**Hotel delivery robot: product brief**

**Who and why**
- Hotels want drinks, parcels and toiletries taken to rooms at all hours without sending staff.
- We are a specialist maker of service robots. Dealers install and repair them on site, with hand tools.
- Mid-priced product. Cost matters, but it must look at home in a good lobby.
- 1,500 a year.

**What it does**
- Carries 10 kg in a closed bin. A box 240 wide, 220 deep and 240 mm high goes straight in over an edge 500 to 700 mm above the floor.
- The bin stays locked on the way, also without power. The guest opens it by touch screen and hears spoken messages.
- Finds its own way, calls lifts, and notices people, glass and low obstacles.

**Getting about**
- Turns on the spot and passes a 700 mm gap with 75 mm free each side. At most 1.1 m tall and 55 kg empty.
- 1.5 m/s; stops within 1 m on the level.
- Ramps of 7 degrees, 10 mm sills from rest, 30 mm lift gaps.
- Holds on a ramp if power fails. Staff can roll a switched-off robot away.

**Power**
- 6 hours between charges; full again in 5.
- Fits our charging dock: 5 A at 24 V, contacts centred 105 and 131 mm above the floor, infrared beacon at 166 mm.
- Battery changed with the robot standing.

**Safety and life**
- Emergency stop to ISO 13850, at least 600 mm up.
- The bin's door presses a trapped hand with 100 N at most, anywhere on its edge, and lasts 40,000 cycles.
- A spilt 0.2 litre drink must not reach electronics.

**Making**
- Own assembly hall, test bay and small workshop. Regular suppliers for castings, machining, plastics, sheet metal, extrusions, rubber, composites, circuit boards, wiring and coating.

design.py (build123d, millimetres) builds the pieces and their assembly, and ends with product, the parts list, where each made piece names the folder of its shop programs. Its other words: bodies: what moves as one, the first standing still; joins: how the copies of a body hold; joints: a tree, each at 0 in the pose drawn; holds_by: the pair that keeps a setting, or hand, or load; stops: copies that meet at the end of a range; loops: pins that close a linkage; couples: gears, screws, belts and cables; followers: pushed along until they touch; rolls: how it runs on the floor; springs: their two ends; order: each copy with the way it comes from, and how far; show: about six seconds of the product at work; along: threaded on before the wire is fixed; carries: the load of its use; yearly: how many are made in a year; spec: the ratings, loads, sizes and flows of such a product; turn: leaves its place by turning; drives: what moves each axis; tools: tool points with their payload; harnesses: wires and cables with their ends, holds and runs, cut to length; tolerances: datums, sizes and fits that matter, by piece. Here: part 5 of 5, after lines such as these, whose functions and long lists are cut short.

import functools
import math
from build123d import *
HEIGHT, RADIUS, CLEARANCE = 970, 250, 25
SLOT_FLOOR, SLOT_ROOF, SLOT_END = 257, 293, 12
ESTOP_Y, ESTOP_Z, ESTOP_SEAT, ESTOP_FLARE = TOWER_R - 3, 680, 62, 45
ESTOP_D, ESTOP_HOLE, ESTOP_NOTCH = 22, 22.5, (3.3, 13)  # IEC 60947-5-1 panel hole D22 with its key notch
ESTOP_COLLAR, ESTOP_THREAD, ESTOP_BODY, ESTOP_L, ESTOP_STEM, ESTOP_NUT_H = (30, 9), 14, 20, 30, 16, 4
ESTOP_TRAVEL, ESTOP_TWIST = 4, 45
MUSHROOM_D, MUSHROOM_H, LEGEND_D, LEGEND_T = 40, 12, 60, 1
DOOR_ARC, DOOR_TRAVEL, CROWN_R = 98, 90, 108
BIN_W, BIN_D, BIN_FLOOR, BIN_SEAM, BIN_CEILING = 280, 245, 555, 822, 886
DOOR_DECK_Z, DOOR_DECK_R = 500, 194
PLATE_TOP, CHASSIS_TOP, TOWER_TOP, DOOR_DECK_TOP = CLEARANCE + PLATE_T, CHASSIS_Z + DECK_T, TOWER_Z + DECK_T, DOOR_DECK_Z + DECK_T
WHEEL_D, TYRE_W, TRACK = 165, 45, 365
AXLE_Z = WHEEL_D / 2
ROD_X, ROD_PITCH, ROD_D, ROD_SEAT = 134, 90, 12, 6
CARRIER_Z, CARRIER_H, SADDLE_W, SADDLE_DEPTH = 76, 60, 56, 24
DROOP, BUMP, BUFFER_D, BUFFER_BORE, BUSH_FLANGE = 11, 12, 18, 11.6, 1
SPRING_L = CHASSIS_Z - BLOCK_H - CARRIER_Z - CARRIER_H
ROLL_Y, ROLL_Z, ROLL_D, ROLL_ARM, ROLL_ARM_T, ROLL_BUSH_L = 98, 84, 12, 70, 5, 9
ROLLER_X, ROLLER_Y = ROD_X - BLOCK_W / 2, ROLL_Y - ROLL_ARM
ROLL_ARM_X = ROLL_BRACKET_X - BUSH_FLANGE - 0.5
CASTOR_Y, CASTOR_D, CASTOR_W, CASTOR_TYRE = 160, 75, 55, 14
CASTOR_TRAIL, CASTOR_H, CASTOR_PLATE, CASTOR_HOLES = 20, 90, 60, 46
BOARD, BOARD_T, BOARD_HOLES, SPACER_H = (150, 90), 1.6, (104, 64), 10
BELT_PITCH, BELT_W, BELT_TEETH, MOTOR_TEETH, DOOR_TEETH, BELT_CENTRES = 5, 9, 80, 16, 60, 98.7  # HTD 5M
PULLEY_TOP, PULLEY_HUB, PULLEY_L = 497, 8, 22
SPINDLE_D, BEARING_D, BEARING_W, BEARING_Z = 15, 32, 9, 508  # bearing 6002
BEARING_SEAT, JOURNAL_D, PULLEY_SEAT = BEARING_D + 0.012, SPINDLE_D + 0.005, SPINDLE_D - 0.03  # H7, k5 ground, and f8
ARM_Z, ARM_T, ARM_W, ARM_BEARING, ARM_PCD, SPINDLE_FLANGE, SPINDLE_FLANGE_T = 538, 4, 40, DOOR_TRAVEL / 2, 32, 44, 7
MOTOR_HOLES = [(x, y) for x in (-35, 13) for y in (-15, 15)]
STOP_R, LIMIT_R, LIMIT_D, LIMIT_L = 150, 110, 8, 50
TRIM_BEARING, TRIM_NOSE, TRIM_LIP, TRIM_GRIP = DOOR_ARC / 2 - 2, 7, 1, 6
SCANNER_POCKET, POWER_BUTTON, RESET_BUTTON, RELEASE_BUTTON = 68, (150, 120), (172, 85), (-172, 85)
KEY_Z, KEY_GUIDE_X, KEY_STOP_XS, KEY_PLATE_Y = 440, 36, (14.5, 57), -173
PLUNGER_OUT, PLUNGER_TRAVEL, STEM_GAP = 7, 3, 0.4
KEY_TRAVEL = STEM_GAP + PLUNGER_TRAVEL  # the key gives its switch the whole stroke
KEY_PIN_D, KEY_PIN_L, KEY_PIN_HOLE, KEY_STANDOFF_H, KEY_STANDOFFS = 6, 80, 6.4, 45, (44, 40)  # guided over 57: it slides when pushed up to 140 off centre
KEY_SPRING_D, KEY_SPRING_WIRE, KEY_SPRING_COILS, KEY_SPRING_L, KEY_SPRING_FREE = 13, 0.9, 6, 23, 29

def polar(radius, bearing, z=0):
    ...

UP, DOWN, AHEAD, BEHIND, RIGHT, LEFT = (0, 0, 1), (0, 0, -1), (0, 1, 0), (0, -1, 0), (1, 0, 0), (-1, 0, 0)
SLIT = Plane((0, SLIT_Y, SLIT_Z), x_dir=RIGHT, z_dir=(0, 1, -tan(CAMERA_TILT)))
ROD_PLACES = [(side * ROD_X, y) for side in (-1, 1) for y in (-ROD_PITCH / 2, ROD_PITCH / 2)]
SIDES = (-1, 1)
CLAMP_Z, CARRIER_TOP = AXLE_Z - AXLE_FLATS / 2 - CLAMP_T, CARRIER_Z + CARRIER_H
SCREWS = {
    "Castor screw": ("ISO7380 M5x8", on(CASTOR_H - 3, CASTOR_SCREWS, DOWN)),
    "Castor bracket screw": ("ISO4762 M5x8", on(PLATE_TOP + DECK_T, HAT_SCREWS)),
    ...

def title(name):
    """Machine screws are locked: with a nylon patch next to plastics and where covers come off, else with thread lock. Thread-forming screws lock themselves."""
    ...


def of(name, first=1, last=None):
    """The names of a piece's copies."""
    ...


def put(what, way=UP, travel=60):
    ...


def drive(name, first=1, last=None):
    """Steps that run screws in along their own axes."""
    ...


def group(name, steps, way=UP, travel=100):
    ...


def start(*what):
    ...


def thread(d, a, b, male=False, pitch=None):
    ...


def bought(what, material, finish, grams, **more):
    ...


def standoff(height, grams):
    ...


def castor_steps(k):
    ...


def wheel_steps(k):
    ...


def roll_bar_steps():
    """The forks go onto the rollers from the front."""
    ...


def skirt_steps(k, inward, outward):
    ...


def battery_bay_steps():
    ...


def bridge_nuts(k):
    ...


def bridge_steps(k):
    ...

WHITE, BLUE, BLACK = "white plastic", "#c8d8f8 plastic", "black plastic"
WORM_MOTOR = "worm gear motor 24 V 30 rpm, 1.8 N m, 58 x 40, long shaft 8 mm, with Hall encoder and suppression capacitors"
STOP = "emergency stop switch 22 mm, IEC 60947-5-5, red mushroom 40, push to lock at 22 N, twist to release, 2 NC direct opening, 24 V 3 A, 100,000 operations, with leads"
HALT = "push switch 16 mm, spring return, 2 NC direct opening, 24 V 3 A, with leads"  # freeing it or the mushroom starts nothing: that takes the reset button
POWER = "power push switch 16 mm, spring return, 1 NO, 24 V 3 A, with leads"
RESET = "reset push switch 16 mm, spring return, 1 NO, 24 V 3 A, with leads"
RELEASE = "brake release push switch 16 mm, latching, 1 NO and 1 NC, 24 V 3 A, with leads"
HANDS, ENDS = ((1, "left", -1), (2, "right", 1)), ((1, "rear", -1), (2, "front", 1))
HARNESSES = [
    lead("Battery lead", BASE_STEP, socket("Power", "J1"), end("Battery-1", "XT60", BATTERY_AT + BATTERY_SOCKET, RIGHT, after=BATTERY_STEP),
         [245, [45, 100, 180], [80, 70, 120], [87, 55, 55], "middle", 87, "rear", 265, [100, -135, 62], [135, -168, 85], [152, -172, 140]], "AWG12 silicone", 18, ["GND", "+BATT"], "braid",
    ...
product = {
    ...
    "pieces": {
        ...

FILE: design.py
        "Speaker membrane": bought("waterproof acoustic membrane 40 mm, IP67, with a self-adhesive rim", "PET", BLACK, 0.2, flexible=True),
        "Microphone array": bought("microphone array, 6 + 1, USB, 5 V", "FR4", BLACK, 26),
        "LED strip": bought("addressable RGB LED strip 12 V 6 W, 60 LEDs, self-adhesive", "PET", WHITE, 28, flexible=True),
        "Door motor": bought(WORM_MOTOR, "zinc alloy", "zinc alloy", 400, threads=[thread(4, (x, y, 0), (x, y, 7)) for x, y in MOTOR_HOLES]),
        "Door motor shaft": bought(WORM_MOTOR, "steel", "steel", 22),
        "Motor pulley": bought("timing pulley HTD 5M, 16 teeth, 9 mm belt, bore 8", "aluminium", "aluminium", 19, threads=[thread(4, (4, 0, -PULLEY_HUB / 2), (9, 0, -PULLEY_HUB / 2))]),
        "Door pulley": bought("timing pulley HTD 5M, 60 teeth, 9 mm belt, bore 15, keyway", "aluminium", "aluminium", 275),
        "Door belt": bought(f"timing belt HTD 5M, {BELT_W} wide, endless, {BELT_PITCH * BELT_TEETH} long", "rubber", "black rubber", 13, flexible=True),
        "Pulley key": bought("parallel key DIN 6885 A 5 x 5 x 16", "steel", "steel", 3),
        "Pulley washer": bought("large washer 5.3 x 20 x 1.6", "steel", "zinc steel", 3.6),
        "Key washer": bought("large washer ISO 7093 M4", "steel", "zinc steel", 0.8),
        "Bearing circlip": bought("bore circlip DIN 472 32 x 1.2, groove 33.7 x 1.3", "spring steel", "blackened steel", 2.3, flexible=True),
        "Spindle bearing outer": {"bought": "BEARING 6002"},
        "Spindle bearing inner": {"bought": "BEARING 6002"},
        "Limit switch": bought("inductive proximity sensor M8 x 1, NPN, 2 mm, 12 V", "brass", "nickel", 16, threads=[thread(LIMIT_D, (0, 0, 0), (0, 0, LIMIT_L), True, 1)]),
        "Limit switch nut": {"bought": "ISO4035 M8x1"},
        "Emergency stop switch": bought(STOP, "PA6", "yellow plastic", 22, threads=[thread(ESTOP_D, (0, 0, 0), (0, 0, -ESTOP_THREAD), True, 1)]),
        "Emergency stop button": bought(STOP, "PC", "red plastic", 12),
        "Legend plate": bought("yellow legend plate 60 for a 22 mm mushroom switch, ISO 13850", "PC", "yellow plastic", 3),
        "Lean label": bought("self-adhesive warning label 120 x 16, printed: do not lean on the robot, it can tip over", "PC", "yellow plastic", 0.7),
        "Panel nut": bought("panel nut M22 x 1", "PA6", BLACK, 2, threads=[thread(ESTOP_D, (0, 0, 0), (0, 0, ESTOP_NUT_H), pitch=1)]),
        "Shield switch": bought(HALT, "stainless steel", "stainless steel", 14, threads=[thread(16, (0, 0, 0), (0, 0, -14), True, 1)]),
        "Shield plunger": bought(HALT, "PC", BLACK, 2),
        "Power switch": bought(POWER, "stainless steel", "stainless steel", 14, threads=[thread(16, (0, 0, 0), (0, 0, -14), True, 1)]),
        "Power button": bought(POWER, "PC", WHITE, 2),
        "Reset switch": bought(RESET, "stainless steel", "stainless steel", 14, threads=[thread(16, (0, 0, 0), (0, 0, -14), True, 1)]),
        "Reset button": bought(RESET, "PC", "blue plastic", 2),
        "Brake release switch": bought(RELEASE, "stainless steel", "stainless steel", 14, threads=[thread(16, (0, 0, 0), (0, 0, -14), True, 1)]),
        "Brake release button": bought(RELEASE, "PC", WHITE, 2),
        "Switch nut": bought("panel nut M16 x 1", "brass", "nickel", 3, threads=[thread(16, (0, 0, 0), (0, 0, 3), pitch=1)]),
        "Grommet": bought("rubber grommet for a 30 mm hole, bore 24, 3 mm panel", "rubber", "black rubber", 4),
        "Tie mount": bought("cable tie mount 20 x 20, self-adhesive", "PA6", WHITE, 1),
        "Board spacer": standoff(SPACER_H, 2),
        "Terminal post": standoff(SPACER_H, 2),
        "Key standoff": standoff(KEY_STANDOFF_H, 10),
        "Frame nut": {"bought": "CLINCH M5"},
        "Clinch nut": {"bought": "CLINCH M4"},
        **{title(name): {"bought": standard} for name, (standard, _) in SCREWS.items()},
        title("Door screw"): bought("wafer head screw M3 x 8", "steel", "blackened steel", 0.5, threads=[thread(3, (0, 0, 0), (0, 0, -8), True)]),
        title("Bin screw"): bought("countersunk sealing screw M4 x 10 with an O-ring under its head", "stainless steel", "stainless steel", 1.2, threads=[thread(4, (0, 0, -2.5), (0, 0, -10), True)]),
    },
    "bodies": {
        "chassis": ["Base plate-1"],
        **{f"{hand} carrier": [f"Wheel carrier-{k}", f"Hub stator-{k}", f"Hub brake-{k}", f"Axle clamp-{k}", f"Roller-{k}", *of("Clamp screw", 2 * k - 1, 2 * k),
                               *of("Guide bush", 2 * k - 1, 2 * k)] for k, hand, _ in HANDS},
        "anti-roll bar": ["Roll bar-1", *of("Roll arm")],
        **{f"{hand} wheel": [f"Hub rotor-{k}", f"Hub tyre-{k}", *of("Hub bearing", 2 * k - 1, 2 * k)] for k, hand, _ in HANDS},
        **{f"{end} fork": [f"Castor fork-{k}"] for k, end, _ in ENDS},
        **{f"{end} castor wheels": [f"Castor wheels-{k}"] for k, end, _ in ENDS},
        "door": [copy for name in ("Door spindle", "Door", "Door trim", "Door carrier", "Door screw", "Arm screw", "Pivot bush", "Spindle bearing inner", "Pulley spacer", "Pulley key", "Door pulley",
                                   "Pulley washer", "Pulley screw") for copy in of(name)],
        "door motor shaft": ["Door motor shaft-1", "Motor pulley-1", *of("Pulley set screw")],
        "stop key": ["Shield key-1", *of("Key pin"), *of("Key washer"), *of("Key screw")],
        "stop plunger": ["Shield plunger-1"],
        "emergency stop": ["Emergency stop button-1"],
        "power button": ["Power button-1"],
        "reset button": ["Reset button-1"],
        "brake release button": ["Brake release button-1"],
    },
    "joins": [
        *([bush, f"Wheel carrier-{k}", "glue"] for k in (1, 2) for bush in of("Guide bush", 2 * k - 1, 2 * k)),  # retaining compound
        *([arm, "Roll bar-1", "weld"] for arm in of("Roll arm")),
        *([bush, bracket, "press"] for bush, bracket in zip(of("Roll bush"), of("Roll bracket"))),
        *([sleeve, rod, "press"] for sleeve, rod in zip(of("Bump stop") + of("Buffer"), 2 * of("Guide rod") + of("Bin pillar"))),
        *([grommet, f"{deck} deck-1", "snap"] for grommet, deck in zip(of("Grommet"), 2 * ["Chassis"] + 4 * ["Tower"] + 3 * ["Door"])),
        ["Bearing circlip-1", "Bearing housing-1", "snap"],
        *([ring, "Door spindle-1", "press"] for ring in of("Spindle bearing inner")),
        *([clinch, f"{deck} deck-1", "press"] for clinch, deck in zip(of("Clinch nut"), 4 * ["Chassis"] + 4 * ["Bin"])),
        *([clinch, f"Castor bracket-{k}", "press"] for k in (1, 2) for clinch in of("Frame nut", 4 * k - 3, 4 * k)),
        *([clinch, f"Scanner bridge-{k}", "press"] for k in (1, 2, 3) for flange in bridge_nuts(k) for clinch in flange),
        *([guide, "Shield key-1", "glue"] for guide in of("Key pin")),
        *([gasket, "Cap-1", "glue"] for gasket in of("Speaker membrane") + of("Speaker gasket") + of("Microphone gasket")),
        *([mount, base, "glue"] for mount, base in zip(of("Tie mount"), 6 * ["Base plate-1"] + 4 * ["Chassis deck-1"])),
        *([pad, seat, "glue"] for pad, seat in zip(of("Battery pad"), ("Battery strap-1", "Battery tray-1"))),
        *([ring, skirt, "glue"] for ring, skirt in zip(of("Light ring"), of("Skirt"))),
        *([f"{hand} cheek-1", cover, "glue"] for hand in ("Left", "Right") for cover in ("Rear shell-1", "Door surround-1")),
        ["Pivot bush-1", "Door-1", "snap"],
        ["Door trim-1", "Door-1", "glue"],
        ["Gutter-1", "Door deck-1", "glue"],
        ["Drain tube-1", "Gutter-1", "glue"],
        ["LED strip-1", "Base cover-1", "glue"],
        ["Lamp lens-1", "Bin hood-1", "glue"],
        ["Screen gasket-1", "Cap-1", "glue"],
        ["Lean label-1", "Cap-1", "glue"],
        ["Door surround-1", "Rear shell-1", "glue"],
        ["Door panel-1", "Door surround-1", "glue"],
        ["Side strip-1", "Right cheek-1", "glue"],  # both strips lie on peelable tape, and come off to reach the side screws
        ["Side strip-2", "Left cheek-1", "glue"],
    ],
    "joints": [
        *({"name": f"{hand} suspension", "type": "slide", "on": "chassis", "moves": f"{hand} carrier", "at": [side * ROD_X, ROD_PITCH / 2, CARRIER_Z], "axis": UP, "range": [-DROOP, BUMP],
           "holds_by": "load"} for _, hand, side in HANDS),  # the wheels drop at the foot of a ramp and rise over a sill
        {"name": "anti-roll bar", "type": "hinge", "on": "chassis", "moves": "anti-roll bar", "at": [0, ROLL_Y, ROLL_Z], "axis": RIGHT,
         "range": [round(math.degrees(math.atan(travel / ROLL_ARM)), 2) for travel in (-BUMP, DROOP)], "holds_by": "load"},
        *({"name": f"{hand} wheel", "type": "hinge", "on": f"{hand} carrier", "moves": f"{hand} wheel", "at": [side * TRACK / 2, 0, AXLE_Z], "axis": RIGHT} for _, hand, side in HANDS),
        *({"name": f"{end} swivel", "type": "hinge", "on": "chassis", "moves": f"{end} fork", "at": [0, side * CASTOR_Y, CASTOR_H - 20], "axis": UP} for _, end, side in ENDS),
        *({"name": f"{end} castor", "type": "hinge", "on": f"{end} fork", "moves": f"{end} castor wheels", "at": [0, side * CASTOR_Y - CASTOR_TRAIL, CASTOR_D / 2], "axis": RIGHT} for _, end, side in ENDS),
        {"name": "door", "type": "hinge", "on": "chassis", "moves": "door", "at": [0, 0, BEARING_Z + BEARING_W], "axis": UP, "range": [0, DOOR_TRAVEL]},
        {"name": "door motor", "type": "hinge", "on": "chassis", "moves": "door motor shaft", "at": [0, BELT_CENTRES, DOOR_DECK_TOP], "axis": UP},
        {"name": "stop key", "type": "slide", "on": "chassis", "moves": "stop key", "at": [0, KEY_PLATE_Y, KEY_Z], "axis": AHEAD, "range": [0, KEY_TRAVEL]},
        {"name": "stop plunger", "type": "slide", "on": "chassis", "moves": "stop plunger", "at": [0, KEY_PLATE_Y, KEY_Z], "axis": AHEAD, "range": [0, PLUNGER_TRAVEL]},
        {"name": "emergency stop", "type": "turn-slide", "on": "chassis", "moves": "emergency stop", "at": [0, ESTOP_Y + LEGEND_T, ESTOP_Z], "axis": BEHIND,
         "range": {"slide": [0, ESTOP_TRAVEL], "turn": [0, ESTOP_TWIST]}},
        *({"name": name, "type": "slide", "on": "chassis", "moves": name, "at": [*place, SLOT_FLOOR], "axis": DOWN, "range": [0, PLUNGER_TRAVEL]}
          for name, place in (("power button", POWER_BUTTON), ("reset button", RESET_BUTTON), ("brake release button", RELEASE_BUTTON))),
    ],
    "loops": [{"between": ["anti-roll bar", f"{hand} carrier"], "type": "slot", "along": AHEAD, "at": [side * (ROLL_ARM_X - ROLL_ARM_T / 2), ROLLER_Y, ROLL_Z], "axis": RIGHT} for _, hand, side in HANDS],
    "stops": [
        *({"joint": f"{hand} suspension", "at": -DROOP, "between": [f"Guide bush-{2 * k}", f"Buffer-{2 * k}"]} for k, hand, _ in HANDS),
        *({"joint": f"{hand} suspension", "at": BUMP, "between": [f"Wheel carrier-{k}", f"Bump stop-{2 * k}"]} for k, hand, _ in HANDS),
        {"joint": "door", "at": 0, "between": ["Door carrier-1", "Buffer-5"]},
        {"joint": "door", "at": DOOR_TRAVEL, "between": ["Door carrier-1", "Buffer-6"]},
        {"joint": "stop key", "at": 0, "between": ["Key washer-1", "Key bridge-1"]},
        {"joint": "stop key", "at": KEY_TRAVEL, "between": ["Shield key-1", "Key plate-1"]},
    ],
    "followers": [{"joint": "stop plunger", "between": ["Shield plunger-1", "Shield key-1"], "toward": -1}],
    "couples": [{"follows": "door motor", "drive": "door", "between": ["Motor pulley-1", "Door pulley-1"], "belt": "Door belt-1"}],
    "springs": [
        *({"copy": copy, "from": ["chassis", [x, y, CARRIER_TOP + SPRING_L]], "to": ["left carrier" if x < 0 else "right carrier", [x, y, CARRIER_TOP]]} for copy, (x, y) in zip(of("Wheel spring"), ROD_PLACES)),
        *({"copy": copy, "from": ["chassis", [side * KEY_GUIDE_X, KEY_PLATE_Y, KEY_Z]], "to": ["stop key", [side * KEY_GUIDE_X, KEY_PLATE_Y - KEY_SPRING_L, KEY_Z]]} for copy, side in zip(of("Key spring"), SIDES)),
    ],
    "rolls": {"along": AHEAD, "wheels": [*([f"{hand} wheel", f"Hub tyre-{k}"] for k, hand, _ in HANDS), *([f"{end} castor", f"Castor wheels-{k}"] for k, end, _ in ENDS)]},
    "drives": [
        *({"joint": f"{hand} wheel", "by": [f"Hub stator-{k}", f"Hub rotor-{k}"], "rated": 5, "peak": 12, "speed": 1042, "brake": True} for k, hand, _ in HANDS),  # 1.5 m/s; the brakes hold 1.6 times its loaded weight on 7 degrees
        {"joint": "door", "by": ["Door motor-1", "Door motor shaft-1"], "rated": 6.4, "peak": 8, "speed": 38, "brake": False},  # the worm holds it; the current limit keeps the edge to 40 N
    ],
    "tools": [{"on": "Bin tub-1", "at": [0, 0, BIN_FLOOR], "payload_kg": 10}],
    "carries": [{"on": ["Bin tub-1"], "newtons": 100}],
    "harnesses": HARNESSES,
    "tolerances": {
        "Bearing housing": {"features": [{"at": [0, 0, BEARING_Z + BEARING_W - DOOR_DECK_Z], "size": [-0.012, 0.012]}]},
        "Door spindle": {"features": [{"at": [0, JOURNAL_D / 2, BEARING_Z + BEARING_W - ARM_Z], "size": [-0.004, 0.004]}]},
    },
    "order": [
        start("Base plate-1"),
        put(of("Guide block", 1, 2)), put(of("Guide rod")), *drive("Rod foot screw"),
        put(of("Buffer", 1, 4), UP, 180), *wheel_steps(1), *wheel_steps(2), put(of("Bump stop"), UP, 80), put(of("Wheel spring"), UP, 80), put(of("Guide block", 3, 4)),
        *roll_bar_steps(), put(of("Deck pillar")), *drive("Pillar foot screw"), put(of("Skirt bracket")), *drive("Skirt bracket screw"),
        *castor_steps(1), *castor_steps(2), *drive("Castor bracket screw"), put(of("Board spacer", 1, 8) + of("Tie mount", 1, 6), UP, 20),

        put(["Power board-1", "Servo driver-1"], UP, 180), *drive("Board screw", 1, 8), *battery_bay_steps(),
        *(bridge_steps(k) for k in (1, 2, 3)),
        *group("chassis deck", [start("Chassis deck-1"), put(of("Clinch nut", 1, 4), DOWN), put(of("Grommet", 1, 2)), *(put(f"@bridge {k}") for k in (1, 2, 3)), *drive("Bridge screw", 1, 6),
                                put(of("Board spacer", 9, 12)), put(["Laser scanner-1", *of("Tie mount", 7)]), *drive("Board screw", 9, 12)]),
        *drive("Rod head screw"), *drive("Pillar head screw"),
        *group("base cover", [start("Base cover-1"), put("LED strip-1", DOWN), put(["Power switch-1", "Power button-1"]), put("Switch nut-1", DOWN),
                              put(["Reset switch-1", "Reset button-1"]), put("Switch nut-3", DOWN), put(["Brake release switch-1", "Brake release button-1"]), put("Switch nut-4", DOWN)]),
        *drive("Base cover screw"),
        *group("electronics bay", [start("Tower deck-1"), put(of("Grommet", 3, 6)), put(of("Lower post")), *drive("Post screw", 1, 4), put(of("Cover bracket", 1, 2)), put(of("Chin bracket"), DOWN),
                                   *drive("Bracket screw", 1, 4), put("Computer-1"), put(["Radio-1", *of("Antenna")]), *drive("Unit screw"), put(of("Board spacer", 13)), put("Control board-1"),
                                   *drive("Board screw", 13)]),
        *drive("Bridge screw", 7),
        *group("door drive", [start("Door deck-1"), put(of("Grommet", 7)), put("Bearing housing-1"), *drive("Housing screw"), put(["Spindle bearing outer-1", "Spindle bearing inner-1"]),
                              put(["Spindle bearing outer-2", "Spindle bearing inner-2"]), put("Bearing circlip-1"),
                              put("Door spindle-1", UP, 80), put("Pulley spacer-1", DOWN), put("Pulley key-1", RIGHT, 20),  # a sleeve under the inner rings takes the press's force
                              put("Door pulley-1", DOWN), put("Pulley washer-1", DOWN), *drive("Pulley screw"), put(["Door motor-1", "Door motor shaft-1"]), *drive("Motor screw"),
                              put("Motor pulley-1", DOWN), *drive("Pulley set screw"),
                              put("Door belt-1", DOWN),  # it goes on slack, together with the motor pulley; the motor is then slid out and tightened
                              put(of("Limit switch")), put(of("Limit switch nut", 1, 2)), put(of("Limit switch nut", 3), DOWN), put(of("Bin pillar")), *drive("Bin pillar screw"),
                              put(of("Buffer", 5)), put(of("Cover bracket", 3, 4), DOWN), *drive("Bracket screw", 5),
                              put(of("Upper post")), *drive("Post screw", 9, 10), put(of("Cable rail"), AHEAD), *drive("Rail screw")]),
        *drive("Post screw", 5, 8), *group("gutter", [start("Gutter-1"), put("Drain tube-1", DOWN)], UP, 500), put("Door carrier-1"), *drive("Arm screw"),
        *group("bin deck", [start("Bin deck-1"), put(of("Clinch nut", 5), DOWN)]), *drive("Bin deck screw"),
        put("Bin tub-1", UP, 400), *drive("Bin screw"),
        *group("hood", [start("Bin hood-1"), put("Lamp lens-1"), put("Lamp board-1"), *drive("Lamp screw")]), *drive("Hood screw"),
        *group("door leaf", [start("Door-1"), put("Pivot bush-1"), put("Door trim-1", polar(1, TRIM_BEARING - DOOR_TRAVEL + 90), 20)], UP, 420), *drive("Door screw"),
        put("Side stay-1", RIGHT), put("Side stay-2", LEFT), *drive("Stay screw", 1, 4),
        *group("top frame", [start("Top frame-1"), put("Pivot pin-1", DOWN), *drive("Pivot screw"), put("Depth camera-1", SLIT.z_dir), *drive("Camera screw")]),
        *drive("Post screw", 11), *drive("Stay screw", 5),
        {"group": "shield", "steps": [start("Shield key-1"), put(of("Key pin"), AHEAD)]},
        {"group": "stop key", "steps": [start("Key plate-1"), put(["Shield switch-1", "Shield plunger-1"], BEHIND), put("Switch nut-2", AHEAD), put(of("Key standoff"), AHEAD),
                                        put(of("Key spring"), BEHIND), put("@shield", BEHIND, 100), put("Key bridge-1", AHEAD), *drive("Key bridge screw"),
                                        put(of("Key washer"), AHEAD), *drive("Key screw")]},
        *group("rear cover", [start("Rear shell-1"), put("Door surround-1", AHEAD), put("Door panel-1", BEHIND), put(["Left cheek-1", "Right cheek-1"], UP, 260),
                              put("@stop key", AHEAD), *drive("Key plate screw"), put(of("Shell strap"), AHEAD, 140), *drive("Rear shell screw")], BEHIND, 280),
        *drive("Shell strap screw"),
        *group("head", [start("Cap-1"), put("Lean label-1", UP, 20), put("Screen gasket-1", DOWN), put("Tablet-1", DOWN, 100), put(of("Tablet strap"), DOWN), *drive("Strap screw"), put(of("Cap bracket"), DOWN),
                        *drive("Cap screw"), put(of("Speaker membrane"), DOWN), put(of("Speaker gasket") + of("Microphone gasket"), DOWN),
                        put([*of("Speaker"), "Microphone array-1"], DOWN), *drive("Audio screw")]),
        *drive("Cap bracket screw"), *drive("Cap side screw"),
        *group("sensor panel", [start("Sensor panel-1"), put(of("Ultrasonic sensor"), BEHIND), *drive("Sonar screw")], AHEAD), *drive("Sensor panel screw"),
        *group("front cover", [start("Front shell-1"), put("Legend plate-1", AHEAD), put(["Emergency stop switch-1", "Emergency stop button-1"], AHEAD), put("Panel nut-1", BEHIND)], AHEAD, 260),
        *drive("Chin screw"), *drive("Side screw"),
        put("Side strip-1", RIGHT, 20), put("Side strip-2", LEFT, 20),
        put("Battery-1", BEHIND, 220), put("Battery keeper-1", BEHIND), *drive("Keeper screw"),
        *skirt_steps(1, AHEAD, BEHIND), *skirt_steps(2, BEHIND, AHEAD), *drive("Skirt screw"),
    ],
    "show": [
        {"light": True, "seconds": 0.5},
        {"move": {"door": DOOR_TRAVEL}, "seconds": 2.4},
        {"move": {"roll": 600, "left suspension": 0}, "seconds": 1.6},
        {"move": {"door": 0}, "seconds": 2.4},
    ],
    "spec": {"size": [2 * RADIUS, 2 * RADIUS, HEIGHT], "grams": 47000, "volts": 24, "watts": 60, "run_hours": 6},
}
